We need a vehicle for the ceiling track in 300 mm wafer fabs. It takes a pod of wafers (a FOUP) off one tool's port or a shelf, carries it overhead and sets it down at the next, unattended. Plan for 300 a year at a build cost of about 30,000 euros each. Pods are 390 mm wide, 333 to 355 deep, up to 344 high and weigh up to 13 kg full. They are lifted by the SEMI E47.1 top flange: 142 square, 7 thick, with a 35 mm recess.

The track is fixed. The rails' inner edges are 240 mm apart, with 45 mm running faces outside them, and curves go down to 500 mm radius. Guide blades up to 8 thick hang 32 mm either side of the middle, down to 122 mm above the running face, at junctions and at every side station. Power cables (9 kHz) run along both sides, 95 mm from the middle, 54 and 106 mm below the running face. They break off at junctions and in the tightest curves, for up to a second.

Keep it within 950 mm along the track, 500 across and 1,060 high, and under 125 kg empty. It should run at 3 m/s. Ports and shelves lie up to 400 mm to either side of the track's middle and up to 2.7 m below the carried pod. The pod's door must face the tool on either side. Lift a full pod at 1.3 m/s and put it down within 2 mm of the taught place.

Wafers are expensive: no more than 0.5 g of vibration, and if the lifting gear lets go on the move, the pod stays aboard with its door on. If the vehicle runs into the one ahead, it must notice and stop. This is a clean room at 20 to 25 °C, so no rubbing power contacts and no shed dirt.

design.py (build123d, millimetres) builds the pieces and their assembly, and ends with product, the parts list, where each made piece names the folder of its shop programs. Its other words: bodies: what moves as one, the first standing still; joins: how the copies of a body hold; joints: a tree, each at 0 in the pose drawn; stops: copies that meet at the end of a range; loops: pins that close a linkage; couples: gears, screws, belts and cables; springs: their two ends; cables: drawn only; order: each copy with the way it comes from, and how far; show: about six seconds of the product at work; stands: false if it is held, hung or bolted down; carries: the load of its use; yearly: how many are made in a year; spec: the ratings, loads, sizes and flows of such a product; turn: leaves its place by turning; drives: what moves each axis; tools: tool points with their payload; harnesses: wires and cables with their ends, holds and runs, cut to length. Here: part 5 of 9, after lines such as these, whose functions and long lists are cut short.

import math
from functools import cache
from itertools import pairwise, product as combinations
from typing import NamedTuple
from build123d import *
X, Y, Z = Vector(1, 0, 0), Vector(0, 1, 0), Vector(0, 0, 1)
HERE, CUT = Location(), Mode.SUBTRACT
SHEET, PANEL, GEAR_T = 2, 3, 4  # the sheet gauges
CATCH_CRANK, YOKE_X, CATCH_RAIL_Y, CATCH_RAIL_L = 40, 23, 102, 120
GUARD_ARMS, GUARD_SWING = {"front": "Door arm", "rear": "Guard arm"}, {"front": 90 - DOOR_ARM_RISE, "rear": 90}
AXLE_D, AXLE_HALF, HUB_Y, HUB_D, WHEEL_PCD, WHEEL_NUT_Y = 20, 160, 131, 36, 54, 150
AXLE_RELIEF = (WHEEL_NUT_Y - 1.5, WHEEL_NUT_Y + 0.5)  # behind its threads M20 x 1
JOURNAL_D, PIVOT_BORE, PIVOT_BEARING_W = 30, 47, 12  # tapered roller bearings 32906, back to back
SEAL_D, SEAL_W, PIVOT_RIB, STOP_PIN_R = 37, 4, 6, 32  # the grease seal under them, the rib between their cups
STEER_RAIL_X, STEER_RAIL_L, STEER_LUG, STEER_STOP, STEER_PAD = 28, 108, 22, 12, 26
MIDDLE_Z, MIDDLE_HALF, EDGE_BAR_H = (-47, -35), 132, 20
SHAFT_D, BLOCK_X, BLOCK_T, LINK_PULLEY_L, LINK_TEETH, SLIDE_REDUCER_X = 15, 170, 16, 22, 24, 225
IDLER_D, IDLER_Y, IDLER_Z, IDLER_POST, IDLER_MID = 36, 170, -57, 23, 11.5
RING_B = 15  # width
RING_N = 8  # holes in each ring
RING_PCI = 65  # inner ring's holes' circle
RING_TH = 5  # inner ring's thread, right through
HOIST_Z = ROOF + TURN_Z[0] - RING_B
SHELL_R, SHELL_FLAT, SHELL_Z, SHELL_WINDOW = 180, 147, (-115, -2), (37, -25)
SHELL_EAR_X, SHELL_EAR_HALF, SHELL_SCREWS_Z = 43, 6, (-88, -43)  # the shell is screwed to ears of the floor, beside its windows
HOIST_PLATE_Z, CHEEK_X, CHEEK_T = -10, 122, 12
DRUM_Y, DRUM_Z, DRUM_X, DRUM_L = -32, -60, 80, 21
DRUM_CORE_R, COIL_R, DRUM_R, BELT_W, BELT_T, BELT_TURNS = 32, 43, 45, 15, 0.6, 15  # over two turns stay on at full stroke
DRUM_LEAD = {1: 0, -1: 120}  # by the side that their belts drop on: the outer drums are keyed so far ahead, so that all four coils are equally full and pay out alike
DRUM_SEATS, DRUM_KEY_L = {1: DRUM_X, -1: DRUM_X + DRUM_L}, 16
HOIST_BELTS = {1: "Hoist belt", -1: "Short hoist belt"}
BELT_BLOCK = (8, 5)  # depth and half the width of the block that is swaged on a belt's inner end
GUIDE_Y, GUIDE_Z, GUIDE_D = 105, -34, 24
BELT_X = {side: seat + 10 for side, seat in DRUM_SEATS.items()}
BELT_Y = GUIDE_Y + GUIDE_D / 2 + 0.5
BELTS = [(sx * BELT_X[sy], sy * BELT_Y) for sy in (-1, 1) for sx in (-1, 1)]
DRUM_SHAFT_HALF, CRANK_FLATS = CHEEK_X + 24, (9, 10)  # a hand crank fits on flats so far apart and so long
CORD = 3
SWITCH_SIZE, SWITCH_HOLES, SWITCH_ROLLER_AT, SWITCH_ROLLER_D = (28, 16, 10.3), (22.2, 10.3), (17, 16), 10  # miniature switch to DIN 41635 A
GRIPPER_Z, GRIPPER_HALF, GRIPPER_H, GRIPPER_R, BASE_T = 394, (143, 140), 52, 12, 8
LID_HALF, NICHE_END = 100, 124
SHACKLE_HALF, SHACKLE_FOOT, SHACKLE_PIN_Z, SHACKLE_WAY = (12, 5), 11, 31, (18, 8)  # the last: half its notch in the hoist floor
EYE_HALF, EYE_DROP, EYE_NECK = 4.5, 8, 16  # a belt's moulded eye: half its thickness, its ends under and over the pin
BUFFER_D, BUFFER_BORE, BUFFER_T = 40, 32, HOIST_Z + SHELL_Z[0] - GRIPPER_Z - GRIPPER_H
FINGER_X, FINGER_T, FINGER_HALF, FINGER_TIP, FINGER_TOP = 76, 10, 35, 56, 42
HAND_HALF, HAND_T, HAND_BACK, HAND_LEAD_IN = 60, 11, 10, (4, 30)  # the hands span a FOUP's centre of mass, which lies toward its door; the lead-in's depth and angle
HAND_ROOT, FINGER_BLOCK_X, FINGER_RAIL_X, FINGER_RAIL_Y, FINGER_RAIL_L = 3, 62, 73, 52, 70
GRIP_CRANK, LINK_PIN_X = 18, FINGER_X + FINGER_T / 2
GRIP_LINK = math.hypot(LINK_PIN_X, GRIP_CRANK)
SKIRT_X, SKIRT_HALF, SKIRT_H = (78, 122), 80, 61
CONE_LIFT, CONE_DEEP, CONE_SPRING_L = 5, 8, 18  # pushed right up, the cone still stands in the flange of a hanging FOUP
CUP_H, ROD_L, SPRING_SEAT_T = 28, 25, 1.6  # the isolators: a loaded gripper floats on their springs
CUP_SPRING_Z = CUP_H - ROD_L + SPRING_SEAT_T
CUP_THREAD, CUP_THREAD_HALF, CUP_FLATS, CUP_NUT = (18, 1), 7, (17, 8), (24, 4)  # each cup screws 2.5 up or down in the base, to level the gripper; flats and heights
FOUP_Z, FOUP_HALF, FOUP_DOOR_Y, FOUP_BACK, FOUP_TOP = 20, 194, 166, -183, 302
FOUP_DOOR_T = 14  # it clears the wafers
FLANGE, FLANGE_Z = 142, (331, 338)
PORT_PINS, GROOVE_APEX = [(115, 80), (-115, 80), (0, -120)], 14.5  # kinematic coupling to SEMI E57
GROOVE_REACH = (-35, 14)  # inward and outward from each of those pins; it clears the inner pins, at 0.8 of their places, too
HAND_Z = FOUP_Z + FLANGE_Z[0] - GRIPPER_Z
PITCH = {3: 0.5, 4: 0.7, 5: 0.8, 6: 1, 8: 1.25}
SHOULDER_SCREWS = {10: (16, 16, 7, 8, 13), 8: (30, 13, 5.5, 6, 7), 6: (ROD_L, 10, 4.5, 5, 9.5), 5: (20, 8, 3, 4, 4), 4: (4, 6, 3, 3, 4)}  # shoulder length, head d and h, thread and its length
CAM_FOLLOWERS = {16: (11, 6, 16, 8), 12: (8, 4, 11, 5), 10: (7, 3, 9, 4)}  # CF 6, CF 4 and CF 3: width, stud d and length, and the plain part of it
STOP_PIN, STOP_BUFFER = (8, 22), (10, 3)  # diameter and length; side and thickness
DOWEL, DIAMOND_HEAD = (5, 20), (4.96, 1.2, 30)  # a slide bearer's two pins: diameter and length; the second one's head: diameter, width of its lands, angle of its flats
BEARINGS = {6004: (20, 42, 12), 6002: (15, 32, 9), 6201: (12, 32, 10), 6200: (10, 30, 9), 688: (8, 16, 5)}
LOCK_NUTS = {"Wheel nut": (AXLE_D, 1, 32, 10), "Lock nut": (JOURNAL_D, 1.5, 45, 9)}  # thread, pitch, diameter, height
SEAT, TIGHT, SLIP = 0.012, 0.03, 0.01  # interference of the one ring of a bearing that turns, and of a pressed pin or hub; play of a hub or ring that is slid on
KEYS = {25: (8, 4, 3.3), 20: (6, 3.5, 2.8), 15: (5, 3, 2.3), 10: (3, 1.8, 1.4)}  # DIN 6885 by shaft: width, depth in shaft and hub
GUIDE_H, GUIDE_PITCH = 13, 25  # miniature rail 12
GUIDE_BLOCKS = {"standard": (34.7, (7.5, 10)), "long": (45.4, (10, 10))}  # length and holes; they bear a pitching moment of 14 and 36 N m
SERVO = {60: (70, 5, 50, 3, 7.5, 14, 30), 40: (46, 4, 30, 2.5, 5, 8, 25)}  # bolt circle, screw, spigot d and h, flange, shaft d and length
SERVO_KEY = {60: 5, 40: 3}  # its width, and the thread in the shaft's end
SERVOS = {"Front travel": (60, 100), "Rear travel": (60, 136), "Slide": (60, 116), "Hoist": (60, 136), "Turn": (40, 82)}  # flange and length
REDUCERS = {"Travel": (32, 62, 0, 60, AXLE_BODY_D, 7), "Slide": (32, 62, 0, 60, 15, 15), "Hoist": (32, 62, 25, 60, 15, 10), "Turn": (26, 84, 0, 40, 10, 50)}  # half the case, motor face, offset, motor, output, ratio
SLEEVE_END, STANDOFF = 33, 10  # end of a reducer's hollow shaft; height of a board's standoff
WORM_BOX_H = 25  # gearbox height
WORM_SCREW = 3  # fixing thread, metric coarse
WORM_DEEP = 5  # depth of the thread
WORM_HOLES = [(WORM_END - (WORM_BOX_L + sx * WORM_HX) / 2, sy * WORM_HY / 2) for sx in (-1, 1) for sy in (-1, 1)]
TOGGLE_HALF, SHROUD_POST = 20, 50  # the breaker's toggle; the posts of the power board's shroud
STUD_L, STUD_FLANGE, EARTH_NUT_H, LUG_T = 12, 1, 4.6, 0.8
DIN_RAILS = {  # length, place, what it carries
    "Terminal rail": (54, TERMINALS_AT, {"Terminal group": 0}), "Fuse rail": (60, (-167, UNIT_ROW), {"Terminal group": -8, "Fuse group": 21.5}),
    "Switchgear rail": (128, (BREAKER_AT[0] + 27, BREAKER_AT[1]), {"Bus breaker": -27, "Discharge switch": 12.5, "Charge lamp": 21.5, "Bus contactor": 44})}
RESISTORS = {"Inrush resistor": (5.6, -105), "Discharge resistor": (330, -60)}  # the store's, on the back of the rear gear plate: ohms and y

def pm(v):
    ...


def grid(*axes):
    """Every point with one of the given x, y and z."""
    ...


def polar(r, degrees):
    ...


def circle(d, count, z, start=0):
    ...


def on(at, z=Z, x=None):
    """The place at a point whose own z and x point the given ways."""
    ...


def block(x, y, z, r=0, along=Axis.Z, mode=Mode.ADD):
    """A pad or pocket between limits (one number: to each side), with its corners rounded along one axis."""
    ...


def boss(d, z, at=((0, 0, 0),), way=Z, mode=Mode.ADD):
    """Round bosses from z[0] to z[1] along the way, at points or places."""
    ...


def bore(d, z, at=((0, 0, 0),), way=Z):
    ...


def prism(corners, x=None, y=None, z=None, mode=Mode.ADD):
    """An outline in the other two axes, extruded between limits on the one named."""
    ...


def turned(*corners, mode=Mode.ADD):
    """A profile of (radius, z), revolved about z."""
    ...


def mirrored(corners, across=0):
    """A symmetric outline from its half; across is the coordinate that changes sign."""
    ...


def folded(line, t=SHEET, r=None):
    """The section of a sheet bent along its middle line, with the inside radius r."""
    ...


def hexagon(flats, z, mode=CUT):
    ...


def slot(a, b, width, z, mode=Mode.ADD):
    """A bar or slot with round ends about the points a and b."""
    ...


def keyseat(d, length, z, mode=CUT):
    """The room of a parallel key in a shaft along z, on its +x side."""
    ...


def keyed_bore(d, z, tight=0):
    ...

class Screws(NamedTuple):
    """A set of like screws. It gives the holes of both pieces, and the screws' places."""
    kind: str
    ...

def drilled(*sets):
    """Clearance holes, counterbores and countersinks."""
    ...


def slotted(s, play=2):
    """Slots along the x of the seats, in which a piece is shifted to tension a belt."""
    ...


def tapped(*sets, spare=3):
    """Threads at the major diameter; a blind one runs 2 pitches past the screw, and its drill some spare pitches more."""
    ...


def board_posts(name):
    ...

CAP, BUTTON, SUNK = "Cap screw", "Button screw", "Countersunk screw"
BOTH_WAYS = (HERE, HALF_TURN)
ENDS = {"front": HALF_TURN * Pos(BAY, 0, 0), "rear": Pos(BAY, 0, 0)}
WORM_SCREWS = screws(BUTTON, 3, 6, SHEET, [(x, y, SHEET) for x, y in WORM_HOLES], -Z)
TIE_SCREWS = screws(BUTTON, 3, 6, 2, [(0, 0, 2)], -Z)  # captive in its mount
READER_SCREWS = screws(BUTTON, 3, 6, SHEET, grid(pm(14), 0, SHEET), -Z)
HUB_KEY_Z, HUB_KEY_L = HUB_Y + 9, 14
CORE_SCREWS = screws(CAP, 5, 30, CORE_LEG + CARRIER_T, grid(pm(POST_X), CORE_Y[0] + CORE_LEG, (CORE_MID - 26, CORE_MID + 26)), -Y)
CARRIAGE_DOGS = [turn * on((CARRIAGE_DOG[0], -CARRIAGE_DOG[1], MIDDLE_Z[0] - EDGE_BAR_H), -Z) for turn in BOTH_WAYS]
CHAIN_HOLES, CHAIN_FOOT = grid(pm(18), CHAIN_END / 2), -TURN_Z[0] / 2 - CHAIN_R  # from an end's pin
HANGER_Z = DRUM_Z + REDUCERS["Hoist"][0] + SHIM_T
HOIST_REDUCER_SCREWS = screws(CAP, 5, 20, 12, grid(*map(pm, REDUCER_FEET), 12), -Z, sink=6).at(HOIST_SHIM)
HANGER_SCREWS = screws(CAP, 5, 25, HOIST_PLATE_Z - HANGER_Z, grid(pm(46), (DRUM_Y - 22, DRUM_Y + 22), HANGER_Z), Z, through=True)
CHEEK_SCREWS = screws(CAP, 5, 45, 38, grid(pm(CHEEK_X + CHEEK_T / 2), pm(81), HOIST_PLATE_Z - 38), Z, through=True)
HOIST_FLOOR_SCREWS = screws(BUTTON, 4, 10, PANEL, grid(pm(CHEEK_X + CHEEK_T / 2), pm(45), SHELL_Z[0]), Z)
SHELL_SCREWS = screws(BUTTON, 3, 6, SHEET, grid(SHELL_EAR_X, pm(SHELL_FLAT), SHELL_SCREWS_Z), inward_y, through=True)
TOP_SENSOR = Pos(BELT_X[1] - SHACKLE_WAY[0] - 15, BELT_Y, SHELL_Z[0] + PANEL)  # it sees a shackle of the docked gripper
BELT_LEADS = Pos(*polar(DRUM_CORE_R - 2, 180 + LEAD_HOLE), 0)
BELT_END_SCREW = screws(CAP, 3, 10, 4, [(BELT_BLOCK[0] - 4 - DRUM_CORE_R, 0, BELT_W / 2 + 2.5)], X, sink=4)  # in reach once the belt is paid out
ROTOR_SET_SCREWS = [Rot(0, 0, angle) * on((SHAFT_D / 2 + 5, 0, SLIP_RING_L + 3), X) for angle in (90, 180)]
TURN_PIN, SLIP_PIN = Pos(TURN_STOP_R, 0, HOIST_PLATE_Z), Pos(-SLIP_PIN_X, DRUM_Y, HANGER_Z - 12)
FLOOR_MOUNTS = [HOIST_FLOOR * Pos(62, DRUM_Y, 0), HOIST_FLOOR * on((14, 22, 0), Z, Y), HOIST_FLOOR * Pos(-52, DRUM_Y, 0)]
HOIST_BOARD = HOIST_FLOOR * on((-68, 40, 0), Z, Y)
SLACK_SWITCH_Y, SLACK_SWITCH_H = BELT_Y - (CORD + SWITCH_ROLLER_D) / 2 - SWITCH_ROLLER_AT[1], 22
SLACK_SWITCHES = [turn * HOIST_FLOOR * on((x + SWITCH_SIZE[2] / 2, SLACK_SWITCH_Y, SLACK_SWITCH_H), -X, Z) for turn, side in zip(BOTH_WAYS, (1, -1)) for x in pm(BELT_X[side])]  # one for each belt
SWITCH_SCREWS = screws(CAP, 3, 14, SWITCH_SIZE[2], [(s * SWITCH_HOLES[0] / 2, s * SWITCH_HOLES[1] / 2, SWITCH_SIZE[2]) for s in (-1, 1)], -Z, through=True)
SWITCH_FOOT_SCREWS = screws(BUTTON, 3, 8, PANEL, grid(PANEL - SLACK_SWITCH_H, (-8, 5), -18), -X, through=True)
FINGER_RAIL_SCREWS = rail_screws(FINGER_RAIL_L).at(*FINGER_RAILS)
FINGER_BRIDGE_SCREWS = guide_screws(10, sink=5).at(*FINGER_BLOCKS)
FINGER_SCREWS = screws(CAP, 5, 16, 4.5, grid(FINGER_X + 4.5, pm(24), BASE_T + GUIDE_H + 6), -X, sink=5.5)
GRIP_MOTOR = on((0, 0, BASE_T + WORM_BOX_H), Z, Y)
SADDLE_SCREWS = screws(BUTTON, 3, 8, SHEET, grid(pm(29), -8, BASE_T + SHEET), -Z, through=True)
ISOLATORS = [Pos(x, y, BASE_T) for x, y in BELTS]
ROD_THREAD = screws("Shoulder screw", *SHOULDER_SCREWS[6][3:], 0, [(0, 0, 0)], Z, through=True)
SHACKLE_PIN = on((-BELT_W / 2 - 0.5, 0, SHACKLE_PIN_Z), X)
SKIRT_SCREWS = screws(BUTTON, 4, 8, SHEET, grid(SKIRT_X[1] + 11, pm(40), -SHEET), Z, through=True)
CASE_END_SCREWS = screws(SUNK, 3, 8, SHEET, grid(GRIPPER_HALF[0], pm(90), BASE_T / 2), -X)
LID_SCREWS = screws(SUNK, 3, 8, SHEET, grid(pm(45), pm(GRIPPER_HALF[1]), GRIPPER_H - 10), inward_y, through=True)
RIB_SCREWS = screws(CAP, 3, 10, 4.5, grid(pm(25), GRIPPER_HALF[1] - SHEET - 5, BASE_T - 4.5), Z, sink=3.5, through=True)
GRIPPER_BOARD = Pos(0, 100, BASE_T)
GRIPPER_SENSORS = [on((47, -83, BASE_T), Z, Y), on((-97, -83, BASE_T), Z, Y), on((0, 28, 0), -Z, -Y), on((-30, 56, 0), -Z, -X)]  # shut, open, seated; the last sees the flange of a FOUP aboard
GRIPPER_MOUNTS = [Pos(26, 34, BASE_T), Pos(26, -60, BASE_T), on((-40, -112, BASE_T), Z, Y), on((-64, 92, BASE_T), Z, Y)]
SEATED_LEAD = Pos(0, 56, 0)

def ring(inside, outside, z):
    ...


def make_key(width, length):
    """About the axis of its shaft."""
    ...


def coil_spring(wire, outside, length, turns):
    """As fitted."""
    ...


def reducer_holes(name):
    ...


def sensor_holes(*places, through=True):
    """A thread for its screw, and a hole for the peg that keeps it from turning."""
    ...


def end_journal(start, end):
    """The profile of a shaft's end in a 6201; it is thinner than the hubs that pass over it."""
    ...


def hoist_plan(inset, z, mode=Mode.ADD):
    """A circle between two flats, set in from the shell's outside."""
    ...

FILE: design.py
@cache
def make_hoist_floor():
    z, face = (SHELL_Z[0], SHELL_Z[0] + PANEL), SHELL_FLAT - SHEET
    with BuildPart() as p:
        hoist_plan(SHEET + 0.5, z)
        with Locations(*grid(0, pm(face), 0)):
            block(SHELL_EAR_X + SHELL_EAR_HALF + PANEL, 3 * PANEL, z, mode=CUT)  # reliefs of the bends
        for x in pm(SHELL_EAR_X):
            prism(folded(mirrored([(PANEL / 2 - face, SHELL_SCREWS_Z[1] + SHELL_EAR_HALF), (PANEL / 2 - face, sum(z) / 2)]), PANEL), x=(x - SHELL_EAR_HALF, x + SHELL_EAR_HALF))
        block(34, (-SHELL_R, DRUM_Y + 34), z, 3, mode=CUT)
        for x, y in BELTS:  # a loaded gripper's shackles rise through these notches as it docks
            block((x - SHACKLE_WAY[0], x + SHACKLE_WAY[0]), (y - math.copysign(SHACKLE_WAY[1], y), 2 * y), z, 3, mode=CUT)
        sensor_holes(TOP_SENSOR)
        drilled(HOIST_FLOOR_SCREWS)
        tapped(SHELL_SCREWS.at(*BOTH_WAYS), SWITCH_FOOT_SCREWS.at(*SLACK_SWITCHES), board_posts("Hoist board").at(HOIST_BOARD), TIE_SCREWS.at(*FLOOR_MOUNTS))
    return p.part


@cache
def make_switch_bracket():
    """It is shifted in its slots until the belt of the empty gripper just presses the switch home."""
    sole = PANEL / 2 - SLACK_SWITCH_H
    with BuildPart() as p:
        prism(folded([(SWITCH_SIZE[0] / 2 + 3, -PANEL / 2), (sole, -PANEL / 2), (sole, -24)], PANEL), y=(-16, 12.5))
        block((-4, SWITCH_SIZE[0]), (-30, -9), (-PANEL, 0), 3, mode=CUT)  # clears the drum
        slotted(SWITCH_FOOT_SCREWS, 2.5)
        tapped(SWITCH_SCREWS)
    return p.part


def hoist_cheek(side):
    x, sole, shoulder = (side * CHEEK_X, side * (CHEEK_X + CHEEK_T)), SHELL_Z[0] + PANEL, HOIST_PLATE_Z - CHEEK_SCREWS.grip
    with BuildPart() as p:
        prism(mirrored([(GUIDE_Y + 10, HOIST_PLATE_Z), (GUIDE_Y + 10, shoulder, 6), (60, shoulder, 6), (60, sole, 4)]), x=x)
        block(x, (2, 46), (sole + 20, HOIST_PLATE_Z - 14), 8, Axis.X, CUT)
        bore(32, (0, BEARINGS[6201][2] + 0.1), [(x[0], DRUM_Y, DRUM_Z)], X * side)
        bore(27, (0, CHEEK_T), [(x[0], DRUM_Y, DRUM_Z)], X * side)
        for d, deep in ((7.8, 9), (8, 8)):  # drilled, reamed
            bore(d, (0, deep), grid(x[0], pm(GUIDE_Y), GUIDE_Z), X * side)
        drilled(CHEEK_SCREWS)
        tapped(HOIST_FLOOR_SCREWS)
    return p.part


@cache
def make_front_cheek():
    return hoist_cheek(-1)


@cache
def make_rear_cheek():
    return hoist_cheek(1)

@cache
def make_reducer_hanger():
    with BuildPart() as p:
        block(54, (DRUM_Y - 30, DRUM_Y + 30), (HANGER_Z, HOIST_PLATE_Z), 6)
        bore(4 - TIGHT, (0, 30), [SLIP_PIN])
        drilled(HOIST_REDUCER_SCREWS, HANGER_SCREWS)
    return p.part


@cache
def make_drum_shaft():
    r = (SHAFT_D - SLIP) / 2
    with BuildPart() as p:
        turned(*mirrored([*end_journal(CHEEK_X, DRUM_SHAFT_HALF)[::-1], (r - 0.5, CHEEK_X), (r, CHEEK_X - 0.5)], 1))
        with Locations(*BOTH_WAYS):
            block((CRANK_FLATS[0] / 2, SHAFT_D), SHAFT_D, (DRUM_SHAFT_HALF - CRANK_FLATS[1], DRUM_SHAFT_HALF), mode=CUT)
        keyseat(SHAFT_D, 25, 0)
        with Locations(*[Pos(0, 0, z) * Rot(0, 0, DRUM_LEAD[side]) for side, seat in DRUM_SEATS.items() for z in pm(seat + DRUM_L / 2)]):
            add(make_key(KEYS[SHAFT_D][0], DRUM_KEY_L), mode=CUT)
    return p.part


@cache
def make_drum_spacer():
    return ring(SHAFT_D + 1, 22, (0, DRUM_X - SLEEVE_END))


@cache
def make_drum():
    with BuildPart() as p:
        turned((0, 0), (DRUM_R, 0), (DRUM_R, 2), (DRUM_CORE_R, 2), (DRUM_CORE_R, BELT_W + 3), (DRUM_R, BELT_W + 3), (DRUM_R, DRUM_L - 1), (9, DRUM_L - 1), (9, DRUM_L), (0, DRUM_L))
        keyed_bore(SHAFT_D, (0, DRUM_L))
        block((-DRUM_CORE_R, BELT_BLOCK[0] - DRUM_CORE_R), BELT_BLOCK[1], (2, BELT_W + 3), 3, Axis.X, CUT)  # takes the pull of the belt's end block
        tapped(BELT_END_SCREW)
        bore(8, (0, DRUM_L), [BELT_LEADS])  # the belt's lead and plug come out here
    return p.part


def belt_run(side, coil=COIL_R):
    """Slope and length of a belt from its coil to its roller: the +y ones leave from above, the -y ones from below."""
    dy, dz, offset = side * GUIDE_Y - DRUM_Y, GUIDE_Z - DRUM_Z, coil - side * (BELT_Y - GUIDE_Y)
    return math.degrees(math.atan2(dz, dy) - math.asin(offset / math.hypot(dy, dz))), math.sqrt(dy ** 2 + dz ** 2 - offset ** 2)


def belt_turns(side, coil=COIL_R):
    """From the end block to where the belt leaves, with the gripper docked."""
    return BELT_TURNS + (DRUM_LEAD[side] - belt_run(side, coil)[0] - 90) % 360 / 360


def belt_length(side):
    """From the end block to the eye's pin, wound tight."""
    first = DRUM_CORE_R + BELT_T / 2
    last = first + BELT_T * belt_turns(side)
    slope, run = belt_run(side, last)
    drop = HOIST_Z + GUIDE_Z - GRIPPER_Z - BASE_T - CUP_H - SHACKLE_PIN_Z
    return math.pi * (first + last) * belt_turns(side, last) + run + (BELT_Y - GUIDE_Y) * math.radians(side * (slope + 90) % 360) + drop


@cache
def make_hoist_belt(side):
    """As wound, anticlockwise from its end block on -x."""
    end = 2 * belt_turns(side)
    rise = (COIL_R - DRUM_CORE_R - BELT_T) / end

    def spiral(half_turns, out):
        return polar(DRUM_CORE_R + out + rise * half_turns, 180 * (1 + half_turns))

    with BuildPart() as p:
        with BuildSketch():
            with BuildLine():
                for (a, b), out in combinations(pairwise([*range(math.ceil(end)), end]), (0, BELT_T)):
                    ThreePointArc(*[spiral(k, out) for k in (a, (a + b) / 2, b)])
                for k in (0, end):
                    Line(spiral(k, 0), spiral(k, BELT_T))
            make_face()
        extrude(amount=BELT_W / 2, both=True)
        block((-DRUM_CORE_R - BELT_T / 2, 0.5 - DRUM_CORE_R), (-BELT_T, 0), BELT_W / 2)
        block((0.5 - DRUM_CORE_R, BELT_BLOCK[0] - DRUM_CORE_R), BELT_BLOCK[1] - 0.05, BELT_W / 2, 3, Axis.X)
        drilled(BELT_END_SCREW.at(Pos(0, 0, -BELT_W / 2 - 2.5))._replace(sink=3.8))
    return p.part


@cache
def make_hoist_belt_eye():
    """About its pin. The cords loop round a steel thimble; the conductors end in a socket under it."""
    with BuildPart() as p:
        prism(mirrored([(EYE_HALF, -EYE_DROP), (EYE_HALF, 4, 5), (CORD / 2, EYE_NECK)]), x=BELT_W / 2 + 0.3)
        bore(5, pm(BELT_W), way=X)
    return p.part


def guide_axle(side):
    shoulder, end = BELT_X[side] - 10, CHEEK_X + 8
    with BuildPart() as p:
        turned(*mirrored([(0, -end), (3.5, -end), (4 - SLIP / 2, 0.5 - end), (4 - SLIP / 2, -shoulder), (5, -shoulder)], 1))
    return p.part


@cache
def make_wide_guide_axle():
    return guide_axle(-1)


@cache
def make_narrow_guide_axle():
    return guide_axle(1)


def guide_collar(side):
    """Pushed on tight and backed by the cheek, it bears on the inner ring alone and keeps a roller on its axle's shoulder."""
    return ring(7.9, 10.5, (0, CHEEK_X - BELT_X[side] - 10.2))


@cache
def make_guide_sleeve():
    return guide_collar(1)


@cache
def make_guide_spacer():
    return guide_collar(-1)


@cache
def make_belt_roller():
    r = GUIDE_D / 2
    with BuildPart() as p:
        turned(*mirrored([(7, -5), (8 - SEAT / 2, -5), (8 - SEAT / 2, -10), (r + 2, -10), (r + 2, -8.5), (r, -8)], 1))
    return p.part


# ======== Gripper

@cache
def make_gripper_base():
    with BuildPart() as p:
        block(GRIPPER_HALF[0] - SHEET, GRIPPER_HALF[1] - SHEET, (0, BASE_T), GRIPPER_R - SHEET)
        with Locations(*BOTH_WAYS):
            block((FINGER_X - 2, FINGER_X + FINGER_T + 22), FINGER_HALF + 2, (0, BASE_T), 4, mode=CUT)
        bore(CUP_THREAD[0], (-BASE_T, 0), ISOLATORS)
        bore(6, (0, BASE_T))
        bore(16, (0, BASE_T), [SEATED_LEAD])
        tapped(*[s.at(*BOTH_WAYS) for s in (FINGER_RAIL_SCREWS, SKIRT_SCREWS, CASE_END_SCREWS)])
        drilled(RIB_SCREWS.at(*BOTH_WAYS))
        tapped(SADDLE_SCREWS, board_posts("Gripper board").at(GRIPPER_BOARD))
        sensor_holes(*GRIPPER_SENSORS)
        tapped(TIE_SCREWS._replace(through=True).at(*GRIPPER_MOUNTS))
    return p.part


@cache
def make_gripper_lid():
    top, (x, y) = (GRIPPER_H - SHEET, GRIPPER_H), GRIPPER_HALF
    with BuildPart() as p:
        block(x, y, top, GRIPPER_R)
        with Locations(*BOTH_WAYS):
            block(LID_HALF + SHEET, (y - 3 * SHEET, y), top, mode=CUT)  # reliefs of the bends
        prism(folded(mirrored([(SHEET / 2 - y, -1), (SHEET / 2 - y, GRIPPER_H - SHEET / 2)])), x=LID_HALF)
        with Locations(*BELTS):
            block(SHACKLE_HALF[0] + 4, SHACKLE_HALF[1] + 5, top, 3, mode=CUT)  # it slides up the belts for levelling
        drilled(LID_SCREWS)
    return p.part


@cache
def make_lid_rib():
    face, top = GRIPPER_HALF[1] - SHEET, GRIPPER_H - 2.5 * SHEET
    with BuildPart() as p:
        prism(mirrored([(51, BASE_T), (51, top, 2), (39, top, 2), (39, BASE_T + 8, 8)]), y=(face - 10, face))
        tapped(LID_SCREWS, RIB_SCREWS)
    return p.part


@cache
def make_gripper_end():
    x, y = (half - SHEET / 2 for half in GRIPPER_HALF)
    with BuildPart() as p:
        prism(folded(mirrored([(NICHE_END, -y), (x, -y)], 1), r=GRIPPER_R - SHEET), z=(-1, GRIPPER_H - SHEET))
        drilled(CASE_END_SCREWS)
    return p.part


@cache
def make_finger_guard():
    x, y = SKIRT_X[1] - SHEET / 2, SKIRT_HALF - SHEET / 2
    with BuildPart() as p:
        prism(folded(mirrored([(SKIRT_X[0], -y), (x, -y)], 1), r=GRIPPER_R - SHEET), z=(-SKIRT_H, -0.5))
        block((x - SHEET, x + SHEET), 52 + SHEET, (-3 * SHEET, 0), mode=CUT)
        prism(folded([(x, -10), (x, -SHEET / 2), (x + 19, -SHEET / 2)]), y=52)
        drilled(SKIRT_SCREWS)
    return p.part


@cache
def make_finger_bridge():
    seat = BASE_T + GUIDE_H
    with BuildPart() as p:
        block((FINGER_BLOCK_X - 14, FINGER_X), FINGER_RAIL_Y + 16, (seat, seat + 12))
        drilled(FINGER_BRIDGE_SCREWS)
        tapped(FINGER_SCREWS)
    return p.part


@cache
def make_finger():
    """Its hand carries the FOUP's top flange, 142 square to SEMI E47.1. Lowered off centre, it slides down the flange's edge on its lead-in."""
    back, sole, (lead, angle) = FINGER_X + FINGER_T, HAND_Z - HAND_T, HAND_LEAD_IN
    with BuildPart() as p:
        prism([(FINGER_X, FINGER_TOP), (back, FINGER_TOP), (back, sole), (FINGER_TIP + lead, sole), (FINGER_TIP, sole + lead / math.tan(math.radians(angle))),
               (FINGER_TIP, HAND_Z - 2), (FINGER_TIP + 2, HAND_Z), (FINGER_X, HAND_Z, HAND_ROOT)], y=HAND_HALF)
        for s in (-1, 1):
            block((FINGER_X, back), (s * FINGER_HALF, s * 2 * HAND_HALF), (HAND_Z + HAND_BACK, 2 * FINGER_TOP), 12, Axis.X, CUT)
        block((FINGER_X, back), 20, (HAND_Z + 12, -6), 6, Axis.X, CUT)
        drilled(FINGER_SCREWS)
        tapped(Screws("Stud", 3, 4, 0, [Pos(LINK_PIN_X, 0, FINGER_TOP)]))
    return p.part


@cache
def make_motor_saddle():
    foot, top = BASE_T + SHEET / 2, BASE_T + WORM_BOX_H + SHEET / 2
    with BuildPart() as p:
        prism(folded(mirrored([(-35, foot), (-19, foot), (-19, top)])), y=(-30, 14))
        bore(11, pm(SHEET), [GRIP_MOTOR])
        drilled(SADDLE_SCREWS, WORM_SCREWS.at(GRIP_MOTOR))
    return p.part


@cache
def make_grip_crank():
    """About its motor's shaft, whose flat faces +x."""
    face = FINGER_TOP - BASE_T - WORM_BOX_H
    with BuildPart() as p:
        turned((3, face - 4.5), (GRIP_CRANK + 5, face - 4.5), (GRIP_CRANK + 5, face), (8, face), (8, face + 6), (3, face + 6))
        bore(3, (0, 8), [(0, 0, face + 3)], X)
        bore(3, (0, face), grid(pm(GRIP_CRANK), 0, 0))
    return p.part


@cache
def make_grip_link():
    with BuildPart() as p:
        slot((0, 0), (GRIP_LINK, 0), 10, (0.1, 3.9))
        bore(4, (0, 4), grid((0, GRIP_LINK), 0, 0))
    return p.part


@cache
def make_centring_cone():
    """It enters the recess of 35 in the FOUP's top flange, to SEMI E47.1."""
    flange = FOUP_Z + FLANGE_Z[1] - GRIPPER_Z
    with BuildPart() as p:
        turned((7, flange - CONE_DEEP), (17.2 - CONE_DEEP, flange - CONE_DEEP), (17.5, flange + 0.3), (25, flange + 0.3), (25, flange + 6), (10, flange + 6, 2), (10, -CONE_LIFT), (6.5, -CONE_LIFT), (6.5, -CONE_SPRING_L), (4.05, -CONE_SPRING_L), (4.05, -30), (7, -30))
    return p.part


@cache
def make_cone_spring():
    return coil_spring(0.8, 12, CONE_SPRING_L, 6)


@cache
def make_isolator_cup():
    """It turns under its shackle, so levelling doesn't twist the belt."""
    crest, half, (flats, high) = CUP_THREAD[0] / 2, CUP_THREAD_HALF, CUP_FLATS
    with BuildPart() as p:
        turned((7, -half), (crest - 0.7, -half), (crest, 0.7 - half), (crest, half), (crest - 0.75, half), (crest - 0.75, half + 2), (10, half + 2), (10, CUP_H), (3.1, CUP_H), (3.1, CUP_H - 3), (7, CUP_H - 3))
        with Locations(*BOTH_WAYS):
            block((flats / 2, flats), flats, (CUP_H - high, CUP_H), mode=CUT)
    return p.part


@cache
def make_levelling_nut():
    flats, high = CUP_NUT
    with BuildPart() as p:
        hexagon(flats, (0, high), Mode.ADD)
        bore(CUP_THREAD[0], (0, high))
    return p.part


@cache
def make_isolator_spring():
    return coil_spring(1.6, 12, CUP_H - 3 - CUP_SPRING_Z, 6)


@cache
def make_spring_seat():
    with BuildPart() as p:
        turned((3.1, 0), (6.8, 0), (6.8, SPRING_SEAT_T), (4.2, SPRING_SEAT_T), (4.2, 5), (3.1, 5))
    return p.part


@cache
def make_belt_shackle():
    """A clevis for the belt's eye; its pin stands over the lid and the buffer, where a key reaches it."""
    (wide, thick), top = SHACKLE_HALF, SHACKLE_PIN_Z + 6
    with BuildPart() as p:
        prism(mirrored([(wide, 0), (wide, top - 2), (wide - 2, top), (BELT_W / 2 + 0.5, top), (BELT_W / 2 + 0.5, SHACKLE_FOOT, 3.5)]), y=thick)
        bore(5, (0, 2 * wide), [SHACKLE_PIN])
        bore(4, (-wide, 0), [SHACKLE_PIN])
        tapped(ROD_THREAD)
    return p.part


@cache
def make_dock_buffer():
    return ring(BUFFER_BORE, BUFFER_D, (0, BUFFER_T))


# ======== The FOUP that it carries

def foup_plan(inset):
    return mirrored([(165 - inset, FOUP_BACK + inset, 120 - inset), (165 - inset, 60, 100), (FOUP_HALF - 10 - inset, FOUP_DOOR_Y - 30), (FOUP_HALF - 10 - inset, FOUP_DOOR_Y - FOUP_DOOR_T)])


def coupling_places():
    return [on((x, y, 0), Z, Vector(x, y).normalized()) for x, y in PORT_PINS]


def coupling_grooves():
    with BuildPart(mode=Mode.PRIVATE) as groove:
        prism([(-GROOVE_APEX, 0), (GROOVE_APEX, 0), (0, GROOVE_APEX)], x=GROOVE_REACH)
    with Locations(*coupling_places()):
        add(groove.part, mode=CUT)


@cache
def make_foup_shell():
    with BuildPart() as p:
        prism(foup_plan(0), z=(8, FOUP_TOP))
        block(FOUP_HALF, (FOUP_DOOR_Y - 24, FOUP_DOOR_Y), (2, 328), 6, Axis.Y)  # door frame
        block(50, 50, (FOUP_TOP, FLANGE_Z[0]), 10)
        block(FLANGE / 2, FLANGE / 2, FLANGE_Z, 8)
        block((-110, -60), (FOUP_BACK + 8, FOUP_BACK + 40), (8, 58), 12)  # card holder
        turned((0, FLANGE_Z[1]), (17.5, FLANGE_Z[1]), (7.5, FLANGE_Z[1] - 10), (0, FLANGE_Z[1] - 10), mode=CUT)
        prism(foup_plan(3), z=(18, FOUP_TOP - 3), mode=CUT)
        block(182.5, (FOUP_DOOR_Y - FOUP_DOOR_T, FOUP_DOOR_Y), (13, 320), 10, Axis.Y, CUT)
        coupling_grooves()
    return p.part


@cache
def make_foup_door():
    with BuildPart() as p:
        block(182.5, (FOUP_DOOR_Y - FOUP_DOOR_T, FOUP_DOOR_Y), (13, 320), 10, Axis.Y)
        with Locations(*grid(pm(129), FOUP_DOOR_Y, 166.5)):
            block(2.65, 8, 7, mode=CUT)
        bore(9.2, (-12, 0), [(70, FOUP_DOOR_Y, 271.5), (-70, FOUP_DOOR_Y, 61.5)], Y)
    return p.part


@cache
def make_foup_base():
    z = (2, 8)
    with BuildPart() as p:
        prism(mirrored([(165, FOUP_BACK, 120), (165, -60), (FOUP_HALF + 1, -60, 8), (FOUP_HALF + 1, 115, 8), (178, 115), (178, FOUP_DOOR_Y - 24)]), z=z)  # with the conveyor rails
        with BuildSketch(Plane.XY.offset(z[0])):
            Ellipse(158, 136)
        extrude(amount=z[1] - z[0], mode=CUT)
        prism(mirrored([(70, -150), (70, -85, 15), (30, -60, 15)]), z=z)
        block(150, (52, 66), z)
        block(8, (-130, 60), z)
        boss(56, z)
        bore(30, z)
        with Locations(*coupling_places()):
            block((-40, 24), 19, z, 8)
        coupling_grooves()
    return p.part


# ======== Parts list

PLATE, STRONG_PLATE, SHEET_METAL, STAINLESS = "aluminium 6061-T6", "aluminium 7075-T6", "aluminium 5052-H32", "stainless steel 303"
ACETAL, ALLOY_STEEL = "acetal (POM)", "alloy steel 42CrMo4"
WHITE, GREY, SLATE, DARK, BLACK = "#d0d2d6 paint", "#77787a paint", "#5c5d5f paint", "#4a4b4d paint", "#1c1c1e paint"  # powder, on sheet
GREY_DYE, SLATE_DYE, DARK_DYE, BLACK_DYE = "#77787a anodised", "#535456 anodised", "#434446 anodised", "#1c1c1e anodised"  # on machined pieces

MADE = {
    (PLATE, BLACK_DYE): ["Top plate", "Gripper base", "Wheel core", "Bearing block", "Pickup post"],
    (PLATE, SLATE_DYE): ["Roller beam", "Bogie frame", "Axle housing", "Steering deck", "Steering carriage", "Steering fork", "Solenoid bracket"],
    (PLATE, DARK_DYE): ["Side frame", "Pivot block", "Roller core", "Catch yoke", "Catch crank", "Guard bracket", "Finger", "Upper anchor", "Lower anchor", "Belt clamp", "Jockey bracket",
                    "Slide stop", "Slide stop hook"],
    (PLATE, GREY_DYE): ["Front floor", "Rear floor", "Turn frame", "Turn plate", "Idler", "Link pulley", "Link flange"],
    (PLATE, "aluminium"): ["Slide bearer", "Sensor block", "Middle plate", "Edge bar", "Slide carriage", "Turn wheel", "Turn pulley", "Turn flange", "Hoist plate", "Front cheek", "Rear cheek", "Reducer hanger", "Drum",
                           "Drum spacer", "Belt roller", "Finger bridge", "Grip crank", "Lid rib"],
    (STRONG_PLATE, DARK_DYE): ["Guard arm", "Door arm"],
    (STRONG_PLATE, "aluminium"): ["Catch plate"],
    (SHEET_METAL, WHITE): ["Front cover", "Rear cover", "Hoist shell", "Hoist floor", "Fixed end plate", "Middle end plate", "Carriage end plate"],
    (SHEET_METAL, SLATE): ["Upper wall", "Front wall", "Rear wall", "Drive cover"],
    (SHEET_METAL, GREY): ["Bumper clamp", "Cap clamp"],
    (SHEET_METAL, DARK): ["Chain tray", "Catch bridge", "Finger guard"],
    (SHEET_METAL, BLACK): ["Cable duct", "Cable hood", "Vent grille", "Bulkhead", "Front gear plate", "Rear gear plate", "Instrument panel", "Gripper lid", "Gripper end", "Tuning cover"],
    (SHEET_METAL, "aluminium"): ["Motor saddle", "Hatch", "Reader shelf", "Switch bracket"],
    (STAINLESS, "stainless steel"): ["Kingpin", "Wheel hub", "Spring seat", "Roller spacer", "Steering lever", "Idler post", "Wide guide axle", "Narrow guide axle",
                                     "Belt shackle", "Isolator cup"],
    ("stainless steel 304", "stainless steel"): ["Reducer shim"],
    ("PC V0", "clear"): ["Power shroud"],
    (ALLOY_STEEL, "steel"): ["Axle", "Drum shaft", "Drive pinion", "Second pinion", "Rack", "Slide track"],
    ("bronze CuSn12", "bronze"): ["Grip link"],
    (ACETAL, "#454648 plastic"): ["Top bumper", "Sway pad", "Guide sleeve", "Guide spacer", "Centring cone"],
    (ACETAL, "#707173 plastic"): ["Front cap", "Rear cap", "Guard pad"],
    ("ABS", "#77787a plastic"): ["Coil cap"],
    ("rubber PU", "#d6d64e rubber"): ["Wheel tyre", "Roller tyre", "Dock buffer", "Catch inlay"],  # of a dissipative compound, 1 to 1000 Mohm from tread to core, which drains the vehicle's static into the track
    ("ceramic ferrite MnZn", "#505153 plastic"): ["Pickup core"],
    ("G10 laminate", "#35a858 plastic"): ["Core carrier"],
    ("copper winding", "copper"): ["Pickup coil"],
    ("FR4", "#1f8a4c plastic"): ["Controller board", "End board", "Power board", "Gripper board", "Hoist board"],
    ("FR4", "#1c1c1e plastic"): ["Tuning board"],
}
PIECES = {name: {"folder": name.lower().replace(" ", "_"), "material": material, "finish": finish} for (material, finish), names in MADE.items() for name in names}


def thread(male, d, start, way, length, pitch=None):
    return {"male": male, "d": d, "pitch": pitch or PITCH[d], "from": list(start), "to": list(Vector(start) + way * length)}


def bought(piece, name, material, finish, grams, **words):
    PIECES[piece] = {"bought": name, "material": material, "finish": finish, "grams": grams, **words}


ORIGIN = (0, 0, 0)
SCREW_NORMS = {CAP: "ISO4762", BUTTON: "ISO7380", SUNK: "ISO10642"}
MOTORS = {  # name, grams of case and rotor, rated and peak N m; all run up to 6000 rpm
    "Front travel": ("AC servo motor 60 flange, 0.4 kW, 3000 rpm", 1131, 169, 1.27, 3.8),
    "Rear travel": ("AC servo motor 60 flange, 0.4 kW, 3000 rpm, brake", 1357, 203, 1.27, 3.8),
    "Slide": ("AC servo motor 60 flange, 0.2 kW, 3000 rpm, brake, with Micro-Fit and Nano-Fit sockets", 1009, 151, 0.64, 1.9),
    "Hoist": ("AC servo motor 60 flange, 0.4 kW, brake 2.5 N m, round absolute encoder, with Micro-Fit and Nano-Fit sockets", 1250, 203, 1.27, 3.8),
    "Turn": ("AC servo motor 40 flange, 0.1 kW, 3000 rpm, with Micro-Fit and Nano-Fit sockets", 435, 46, 0.32, 1.0)}
UNITS = {
    "Servo drive 400 W": ("servo drive 300 V DC, 400 W, with safe torque off", 650), "Servo drive 200 W": ("servo drive 300 V DC, 200 W, with safe torque off", 600),
    "Servo drive 100 W": ("servo drive 300 V DC, 100 W, with safe torque off", 500), "Terminal group": ("six rail terminals 2.5 mm2 24 A, with end stops", 60),
    "Bus contactor": ("rail contactor, 2 poles, 400 V DC 10 A, with mirror contact, coil 24 V 2 W with suppressor", 230), "Bus breaker": ("circuit breaker and isolator, 2 x 2 poles, 440 V DC 6 A, lockable", 480),
    "Discharge switch": ("auxiliary switch for the circuit breaker, NC, closed while the breaker is off, 400 V DC 1 A", 45), "Charge lamp": ("rail indicator lamp, red LED, 60 to 400 V DC, 1 mA", 40),
    "Fuse group": ("three rail fuse terminals with a common feed, fuses 6.3 A, 0.5 A and 6.3 A", 35), "Precharge unit": ("inrush limiter 400 V DC 10 A: precharge resistor 100 ohm with bypass relay", 160),
    "Safety relay": ("safety relay 24 V 2 W for a stop button and safety edges, monitored reset, two contacts 3 A delayed 1.5 s", 180),
    "Converter": ("DC/DC converter 300 V to 24 V, 300 W, isolated, short-circuit proof", 750), "Supercapacitor unit": ("supercapacitor unit 330 V, 0.5 F, with fuse 10 A and balancer", 2200), "Radio": ("wireless LAN client 5 GHz, 24 V 5 W", 180)}

for name in ("Front cover", "Rear cover"):
    PIECES[name]["inside"] = BLACK
PIECES["Axle"]["threads"] = [thread(True, AXLE_D, way * AXLE_RELIEF[1], way, AXLE_HALF - AXLE_RELIEF[1], 1) for way in (Z, -Z)]
PIECES["Edge bar"]["threads"] = [thread(False, 8, (MIDDLE_HALF, y, IDLER_Z), -X, 22) for y in pm(IDLER_Y)] + [thread(False, 8, CARRIAGE_DOGS[0].position, Z, EDGE_BAR_H)]
PIECES["Idler post"]["threads"] = [thread(True, 8, (0, 0, -2.5), -Z, 11.5), thread(False, 8, (0, 0, IDLER_POST), -Z, 15)]
PIECES.update({"Set screw": {"bought": "ISO4026 M3x5"}, "Washer": {"bought": "ISO7089 M6"}, "Stop pin": {"bought": f"ISO2338 {STOP_PIN[0]}x{STOP_PIN[1]}"}, "Stator pin": {"bought": "ISO2338 4x20"},
               "Guard pin": {"bought": "ISO2338 4x14"}, "Dowel": {"bought": f"ISO2338 {DOWEL[0]}x{DOWEL[1]}"}, "Nut": {"bought": "ISO4032 M6"}})
PIECES.update({f"{side} ring {number}": {"bought": f"BEARING {number}"} for number in BEARINGS for side in ("Inner", "Outer")})
for side, grams in (("Inner", 48), ("Outer", 26)):
    bought(f"{side} ring 32906", "tapered roller bearing 32906, 30 x 47 x 12, static 24 kN", "bearing steel", "ground steel", grams)
for axis, (motor, case_grams, rotor_grams, _, _) in MOTORS.items():
    tap, shaft_end = SERVO_KEY[SERVOS[axis][0]], SERVO[SERVOS[axis][0]][-1]
    bought(f"{axis} motor", motor, "aluminium and steel", GREY if axis == "Hoist" else SLATE, case_grams)
    bought(f"{axis} motor shaft", motor, "steel C45", "steel", rotor_grams, threads=[thread(False, tap, (0, 0, shaft_end), -Z, 2 * tap)])
for axis, (_, _, _, flange, output, ratio) in REDUCERS.items():
    small = axis == "Turn"
    gearbox = f"right-angle {'worm' if small else 'hypoid'} reducer {ratio}:1 for a {flange} flange, {'shaft' if small else 'hollow shaft'} {output}"
    bought(f"{axis} reducer", gearbox, "aluminium", "aluminium" if small else DARK, 420 if small else 800, threads=[thread(False, d, p, way, deep) for d, points, way, deep in reducer_holes(axis) for p in points])
    bought(f"{axis} reducer output", gearbox, "steel", "steel", 110 if small else 280)
    bought(f"{axis} reducer input", gearbox, "steel", "steel", 30 if small else 70)
for size, (long, _, _, d, reach) in SHOULDER_SCREWS.items():
    kind = {4: "precision type, short thread", 5: "precision type, short thread", 8: f"ISO 7379, thread cut back to {reach}"}.get(size, "ISO 7379")
    bought(f"Shoulder screw {size}", f"shoulder screw {size} x {long}, M{d}, {kind}", "steel", "zinc steel", {10: 25, 8: 19, 6: 9, 5: 4.5, 4: 1.5}[size], threads=[thread(True, d, ORIGIN, -Z, reach)])
for width, high, long in ((8, 7, 32), (6, 6, HUB_KEY_L), (5, 5, 25), (5, 5, 16)):
    bought(f"Key {width}x{long}", f"parallel key DIN 6885 A {width} x {high} x {long}", "steel", "steel", round(width * high * long * 0.0075, 1))
for use, long, kind, grams in (("Catch", CATCH_RAIL_L, "standard", 34), ("Steering", STEER_RAIL_L, "long", 54), ("Finger", FINGER_RAIL_L, "standard", 34)):
    guide = f"profile rail and carriage miniature 12, {kind}, rail {long} long"
    bought(f"{use} rail", guide, "stainless steel", "steel", round(0.65 * long))
    bought(f"{use} block", guide, "stainless steel", "steel", grams, threads=[thread(False, 3, p, -Z, 3.5) for p in grid(*map(pm, GUIDE_BLOCKS[kind][1]), GUIDE_H)])
for unit, (rating, grams) in UNITS.items():
    bought(unit, rating, "aluminium" if grams > 400 else "ABS", "#35363a plastic", grams)
for name, (ohms, _) in RESISTORS.items():
    bought(name, f"aluminium-housed resistor {ohms} ohm, 120 W on a plate, 25 kJ a pulse, 1000 V, with leads", "aluminium", "aluminium", 220)
GEARMOTOR, TURN_BEARING, FAN = "worm gear motor 24 V 30 rpm, 0.5 N m, 46 x 32, shaft 6 mm", "bolted crossed roller bearing 55 x 120 x 15, static 29.5 kN", "axial fan 60 x 60 x 25, 24 V, 38 m3/h"
bought("Worm gearbox", GEARMOTOR, "zinc alloy", "zinc alloy", 95, threads=[thread(False, WORM_SCREW, (x, y, 0), -Z, WORM_DEEP) for x, y in WORM_HOLES])
bought("Worm motor", GEARMOTOR, "nickel steel", "nickel", 52)
bought("Worm tags", GEARMOTOR, "brass", "brass", 0.22)
bought("Worm shaft", GEARMOTOR, "steel", "steel", 8.6)
# The deck's stops end the throw 5 degrees inside each end of the solenoid's own, so the guide's thrust never reaches the lever
bought("Solenoid", "latching rotary solenoid actuator 24 V 70 W pulsed, 70 degrees, 0.9 N m, 56 x 28", "steel", "zinc steel", 420, threads=[thread(False, 4, p, -Z, 8) for p in grid(0, pm(21), 0)])
bought("Solenoid shaft", PIECES["Solenoid"]["bought"], "steel", "steel", 14)
bought("Turn bearing outer ring", TURN_BEARING, "bearing steel", "ground steel", 631)
bought("Turn bearing inner ring", TURN_BEARING, "bearing steel", "ground steel", 369, threads=[thread(False, RING_TH, p, -Z, RING_B) for p in circle(RING_PCI, RING_N, RING_B)])
for nut, (d, pitch, outside, high) in LOCK_NUTS.items():
    bought(nut, f"self-locking shaft nut M{d} x {pitch}, {outside} x {high}", "steel", "zinc steel", 1.8 * d, threads=[thread(False, d, ORIGIN, Z, high, pitch)])
bought("Levelling nut", "thin hexagon panel nut M18 x 1, 24 across flats, 4 high", "stainless steel", "stainless steel", 8, threads=[thread(False, CUP_THREAD[0], ORIGIN, Z, CUP_NUT[1], CUP_THREAD[1])])
bought("Diamond pin", f"diamond locating pin {DOWEL[0]} x {DOWEL[1]}, press-fit shank, head {DIAMOND_HEAD[0]} with lands of {DIAMOND_HEAD[1]}, hardened", "steel", "ground steel", 2.5)
bought("Circlip", "bore circlip DIN 472 30 x 1.2, groove 31.4 x 1.3", "spring steel", "blackened steel", 2, flexible=True)
bought("Pivot seal", f"shaft seal {SEAL_D} x {PIVOT_BORE} x {SEAL_W}, one lip, NBR on a steel ring", "rubber NBR", "black rubber", 4)
# Plastic screws press the ferrite with some 20 MPa only, and the track's field doesn't heat them
bought("Core screw", f"socket cap screw M5 x {CORE_SCREWS.length} of glass-filled polyamide, tightened to 0.6 N m", "PA6-GF30", "black plastic", 1.3, threads=[thread(True, 5, ORIGIN, -Z, CORE_SCREWS.length)])
for size, (wide, d, reach, seat) in CAM_FOLLOWERS.items():
    bought(f"Cam follower {size}", f"cam follower CF {d}, {size} x {wide}, sealed, stud M{d}", "steel", "steel", {16: 19, 12: 7.5, 10: 4.5}[size], threads=[thread(True, d, (0, 0, -seat), -Z, reach - seat)])
for name, high in (("Standoff", STANDOFF), ("Shroud post", SHROUD_POST)):
    bought(name, f"hexagon standoff M3 x {high}, male and female", "brass", "nickel", high / 5, threads=[thread(True, 3, ORIGIN, -Z, 6), thread(False, 3, (0, 0, high), -Z, 7)])
bought("Link belt", "timing belt HTD 800-5M-15", "rubber", "black rubber", 48, flexible=True)
bought("Turn belt", "timing belt HTD 690-5M-9", "rubber", "black rubber", 25, flexible=True)
bought("Doubling belt end", "clamped end of an open timing belt 10 AT5, polyurethane on steel cords, 560 N allowed, cut from the roll", "rubber", "black rubber", 1, flexible=True)
for side, name in HOIST_BELTS.items():
    bought(name, f"flat lifting belt 15 x 0.6, polyurethane on steel cords with four conductors, {belt_length(side):.0f} long within 1, all four from one roll, with swaged end block and lead",
           "rubber", "#e4e4e0 rubber", 85, flexible=True)
bought("Hoist belt eye", "moulded eye of a lifting belt, with steel thimble and socket, proof load 1 kN", "TPU", "#e4e4e0 plastic", 4)
bought("Cone spring", "compression spring 0.8 x 12, free length 28", "spring steel", "stainless steel", 0.9)
bought("Isolator spring", "compression spring 1.6 x 12, 6 coils, free length 22", "spring steel", "stainless steel", 3.1)
bought("Chain link", "drag chain 15 x 50, radius 38, cleanroom grade, 30 links, both brackets with brass inserts M4", "POM", "#8a8c8e plastic", 8)
for name in ("Chain anchor", "Chain bracket"):
    bought(name, PIECES["Chain link"]["bought"], "POM", "#8a8c8e plastic", 14, threads=[thread(False, 4, (x, y, CHAIN_FOOT), -Z, 5) for x, y in CHAIN_HOLES])
bought("Slip ring stator", "through-bore slip ring 15 x 33, four circuits, 48 V 3 A", "aluminium", "black plastic", 35)
bought("Slip ring rotor", PIECES["Slip ring stator"]["bought"], "aluminium", "aluminium", 26, threads=[thread(False, 3, seat.position, -seat.z_axis.direction, 5) for seat in ROTOR_SET_SCREWS])
bought("Fan frame", FAN, "pbt, glass-filled", "black plastic", 37.7)
bought("Fan rotor", FAN, "pbt, glass-filled, on a steel ring magnet", "dark grey plastic", 26)
bought("Fan filter", "filter guard for a 60 mm fan, with a fine dust mat", "ABS", "dark grey plastic", 12)
bought("Vent filter", "filter mat 40 x 44 x 10, open-cell foam", "foam", "black rubber", 0.5)
for use, long in (("Slide", STOP_BUFFER[0]), ("Steering", STEER_PAD)):
    bought(f"{use} buffer", f"self-adhesive polyurethane buffer {long} x 10 x 3, 90 Shore A", "rubber", "#d6d64e rubber", long / 25)
bought("Slack switch", "sealed snap-action switch with lead and roller lever, the roller a sealed ball bearing 10 x 4, 0.4 N, 24 V 0.1 A", "PBT", "black plastic", 9)
bought("Slack switch lever", PIECES["Slack switch"]["bought"], "stainless steel", "stainless steel", 2.5)
for unit, rating, grams in (("Bar code reader", "bar code reader 24 V 4 W", 90), ("Port link", "optical port link to SEMI E84, 24 V 2 W", 60)):
    bought(unit, rating, "ABS", "#242426 plastic", grams, threads=[thread(False, 3, seat.position - Z * SHEET, -Z, 6) for seat in READER_SCREWS.seats])
bought("Display", "touch display 8 inch, open frame, 24 V 8 W", "ABS", "black plastic", 750)
bought("Display glass", PIECES["Display"]["bought"], "glass", "#7d8082 plastic", 50)
bought("Stop button body", "emergency stop button M16, two NC contacts, 24 V 3 A", "PBT", "black plastic", 20, threads=[thread(True, 16, ORIGIN, -Z, 9.5, 1)])
bought("Stop button head", PIECES["Stop button body"]["bought"], "PBT", "#8c2a38 plastic", 6)
bought("Safety edge", "self-adhesive safety edge 10 x 4 x 320, NC contact chain, with lead, 24 V 0.1 A", "rubber", "black rubber", 16)
bought("Remote receiver", "infrared remote receiver M16, 24 V 0.5 W", "PC", "#241c1c plastic", 22, threads=[thread(True, 16, ORIGIN, -Z, 9.5, 1)])
bought("Panel nut", "panel nut M16 x 1", "PBT", "black plastic", 1, threads=[thread(False, 16, ORIGIN, Z, 4, 1)])
bought("Distance sensor", "laser distance sensor 8 m, 24 V 2 W", "ABS", "black plastic", 45)
bought("Obstacle scanner", "laser obstacle scanner 5 m, 24 V 4 W", "PC", "#66686a plastic", 130)
bought("Look-down sensor", "laser look-down sensor 4 m, 24 V 3 W", "PC", "#a2a4a6 plastic", 160)
bought("Face sensor", "reflective optical sensor 30 x 12 x 8, lens in its face, background suppression set from 5 to 25 mm, 24 V 10 mA", "PBT", "black plastic", 12)
bought("Load sensor", "reflective optical sensor 30 x 12 x 8, lens in its face, background suppression set from 10 to 60 mm, 24 V 10 mA", "PBT", "black plastic", 12)
bought("End sensor", "convergent optical sensor 30 x 12 x 8, lens in its end, 1 to 8 mm, 24 V 10 mA", "PBT", "black plastic", 12)
bought("Aerial", "angled rod aerial 5 GHz, stud M6", "ABS", "#b8babd plastic", 16, threads=[thread(True, 6, ORIGIN, -Z, 10)])
bought("Earth washer", "toothed lock washer DIN 6797 A 4.3", "spring steel", "zinc steel", 0.2)
bought("Earth stud", f"weld stud M4 x {STUD_L}, ISO 13918 PT, aluminium AlMg3", SHEET_METAL, "aluminium", 0.4, threads=[thread(True, 4, (0, 0, STUD_FLANGE), Z, STUD_L - STUD_FLANGE)])

bought("Earth nut", "serrated flange nut M4, class 8, zinc plated", "steel, class 8", "zinc steel", 1.5, threads=[thread(False, 4, ORIGIN, Z, EARTH_NUT_H)])
bought("Status lamp", "screw-in LED lamp M5, 24 V 20 mA", "PC", "#b4c22e plastic", 1, threads=[thread(True, 5, ORIGIN, -Z, 10)])
bought("Grommet", f"rubber grommet for an 8 mm hole, 8 x 5, {GEAR_T} mm panel", "rubber", "black rubber", 0.4)
bought("Hole plug", "hole plug 20 mm, flat head 24", "nylon", "black plastic", 1.2)
bought("Guard bush", "flanged plain bush 10 x 12 x 7, flange 18, plastic", "PA6", "dark grey plastic", 0.6)
for rail, (long, *_) in DIN_RAILS.items():
    bought(rail, f"top hat rail 35 x 7.5 to EN 60715, {long} long", "steel", "zinc steel", round(0.35 * long))
bought("Motor plug", "angled cable plug for a servo motor with a 60 flange", "PBT", "#9a9db4 plastic", 14)
bought("Tie mount", "cable tie mount with a captive screw M3", "nylon", "#a8a8a4 plastic", 1, threads=[thread(True, 3, ORIGIN, -Z, TIE_SCREWS.length - TIE_SCREWS.grip)])
for part, finish, grams in (("shell", "#7e7f81 plastic", 2700), ("door", "#55565a plastic", 1100), ("base", "#a9a9a6 plastic", 400)):
    bought(f"FOUP {part}", "FOUP for 25 wafers of 300 mm, SEMI E47.1", "PC ESD", finish, grams, prop=True)


# ======== Assembly: each line places copies, and gives their body, joins and step

PLACES, BODIES, ORDER = {}, {"frame": []}, []
STAGES = {}  # the copies after which harnesses are laid
JOINS, JOINTS, STOPS, LOOPS, COUPLES, DRIVES, SPRINGS, CABLES = ([] for _ in range(8))


def at_both_ends(joint, value):
    return {f"{end} {joint}": value for end in ENDS}


CLEARED = {**at_both_ends("catch", 180), **{f"{end} guard": swing for end, swing in GUARD_SWING.items()}}  # the load is free to move


def numbers(vector):
    return [round(v, 4) + 0.0 for v in vector]


def place_of(copy):
    piece, _, number = copy.rpartition("-")
    return PLACES[piece][int(number) - 1]


def nearest(piece, place):
    return min((f"{piece}-{k + 1}" for k in range(len(PLACES[piece]))), key=lambda copy: (place_of(copy).position - place.position).length)


class Bench(NamedTuple):
    """A sub-assembly in the making: its steps, where it lies, and the body that new copies move with."""
    steps: list
    frame: Location = HERE
    body: str = "frame"

    def at(self, place=HERE, body=None):
        return Bench(self.steps, self.frame * place, body or self.body)

    def aside(self, place=HERE, body=None):
        """A bench of its own, for what is built first and fitted as one."""
        return self.at(place, body)._replace(steps=[])

    @property
    def last(self):
        return self.steps[-1]["put"][-1]

    def point(self, *p):
        return numbers((self.frame * Pos(*(p or ORIGIN))).position)

    def way(self, v):
        return numbers((self.frame * Pos(v)).position - self.frame.position)

    def lay(self, piece, place=HERE, body=None):
        PLACES.setdefault(piece, []).append(self.frame * place)
        BODIES.setdefault(body or self.body, []).append(copy := f"{piece}-{len(PLACES[piece])}")
        return copy

    def step(self, copies, way, travel, **words):
        self.steps.append({"put": copies, "from": self.way(way), "travel": travel, **words})
        return copies

    def put(self, piece, way=Z, travel=60, place=HERE, **joins):
        """One copy, which comes along its own way; press=, glue= name what it is joined to."""
        copy, = self.at(place).step([self.lay(piece, place)], way, travel)
        JOINS.extend([copy, other, kind] for kind, other in joins.items())
        return copy

    def wind(self, piece, place=HERE, how="wound"):
        self.steps.append({"put": [copy := self.lay(piece, place)], "in_place": how})
        return copy

    def many(self, piece, places, travel):
        """Copies that come along their own z; those that come the same way share a step."""
        ways = {}
        for place in places:
            ways.setdefault(tuple(self.at(place).way(Z)), []).append(self.lay(piece, place))
        self.steps.extend({"put": copies, "from": list(way), "travel": travel} for way, copies in ways.items())
        return [copy for copies in ways.values() for copy in copies]

    def screw(self, *sets):
        for s in sets:
            piece = f"{s.kind} M{s.size}x{s.length}" + " black" * s.black
            PIECES[piece] = {"bought": f"{SCREW_NORMS[s.kind]} M{s.size}x{s.length}", "finish": "blackened steel" if s.black else "zinc steel"}
            copies = self.many(piece, s.seats, s.length + s.sink + 1)
        return copies

    def fit(self, other, way=Z, travel=60, **words):
        name = other.steps[0]["put"][0].lstrip("@").lower().replace("-", " ") + " unit"
        ORDER.append({"group": name, "steps": other.steps})
        self.steps.append({"put": ["@" + name], "from": other.way(way), "travel": travel, **words})

    def detour(self, *moves):
        """The way of the last step, as straight moves from its place outward."""
        self.steps[-1] = {"put": self.steps[-1]["put"], "path": [self.way(move) for move in moves]}

    def joint(self, name, kind, place=HERE, axis=Z, travel=None, **words):
        """A new body of the joint's name, and the bench at its place."""
        moving = self.at(place, name)
        JOINTS.append({"name": name, "type": kind, "on": self.body, "moves": name, "at": moving.point(), "axis": moving.way(axis), **({"range": list(travel)} if travel else {}), **words})
        return moving

    def bearing(self, number, place, inner, outer, way=Z, travel=40):
        return self.at(place).step([self.lay(f"Inner ring {number}", place, inner), self.lay(f"Outer ring {number}", place, outer)], way, travel)


def pressed(rings, shaft=None, housing=None):
    """A ring whose seat is not named slides into place: a ball bearing so keeps its clearance, and a nut can set a tapered one."""
    JOINS.extend([ring, seat, "press"] for ring, seat in zip(rings, (shaft, housing)) if seat)
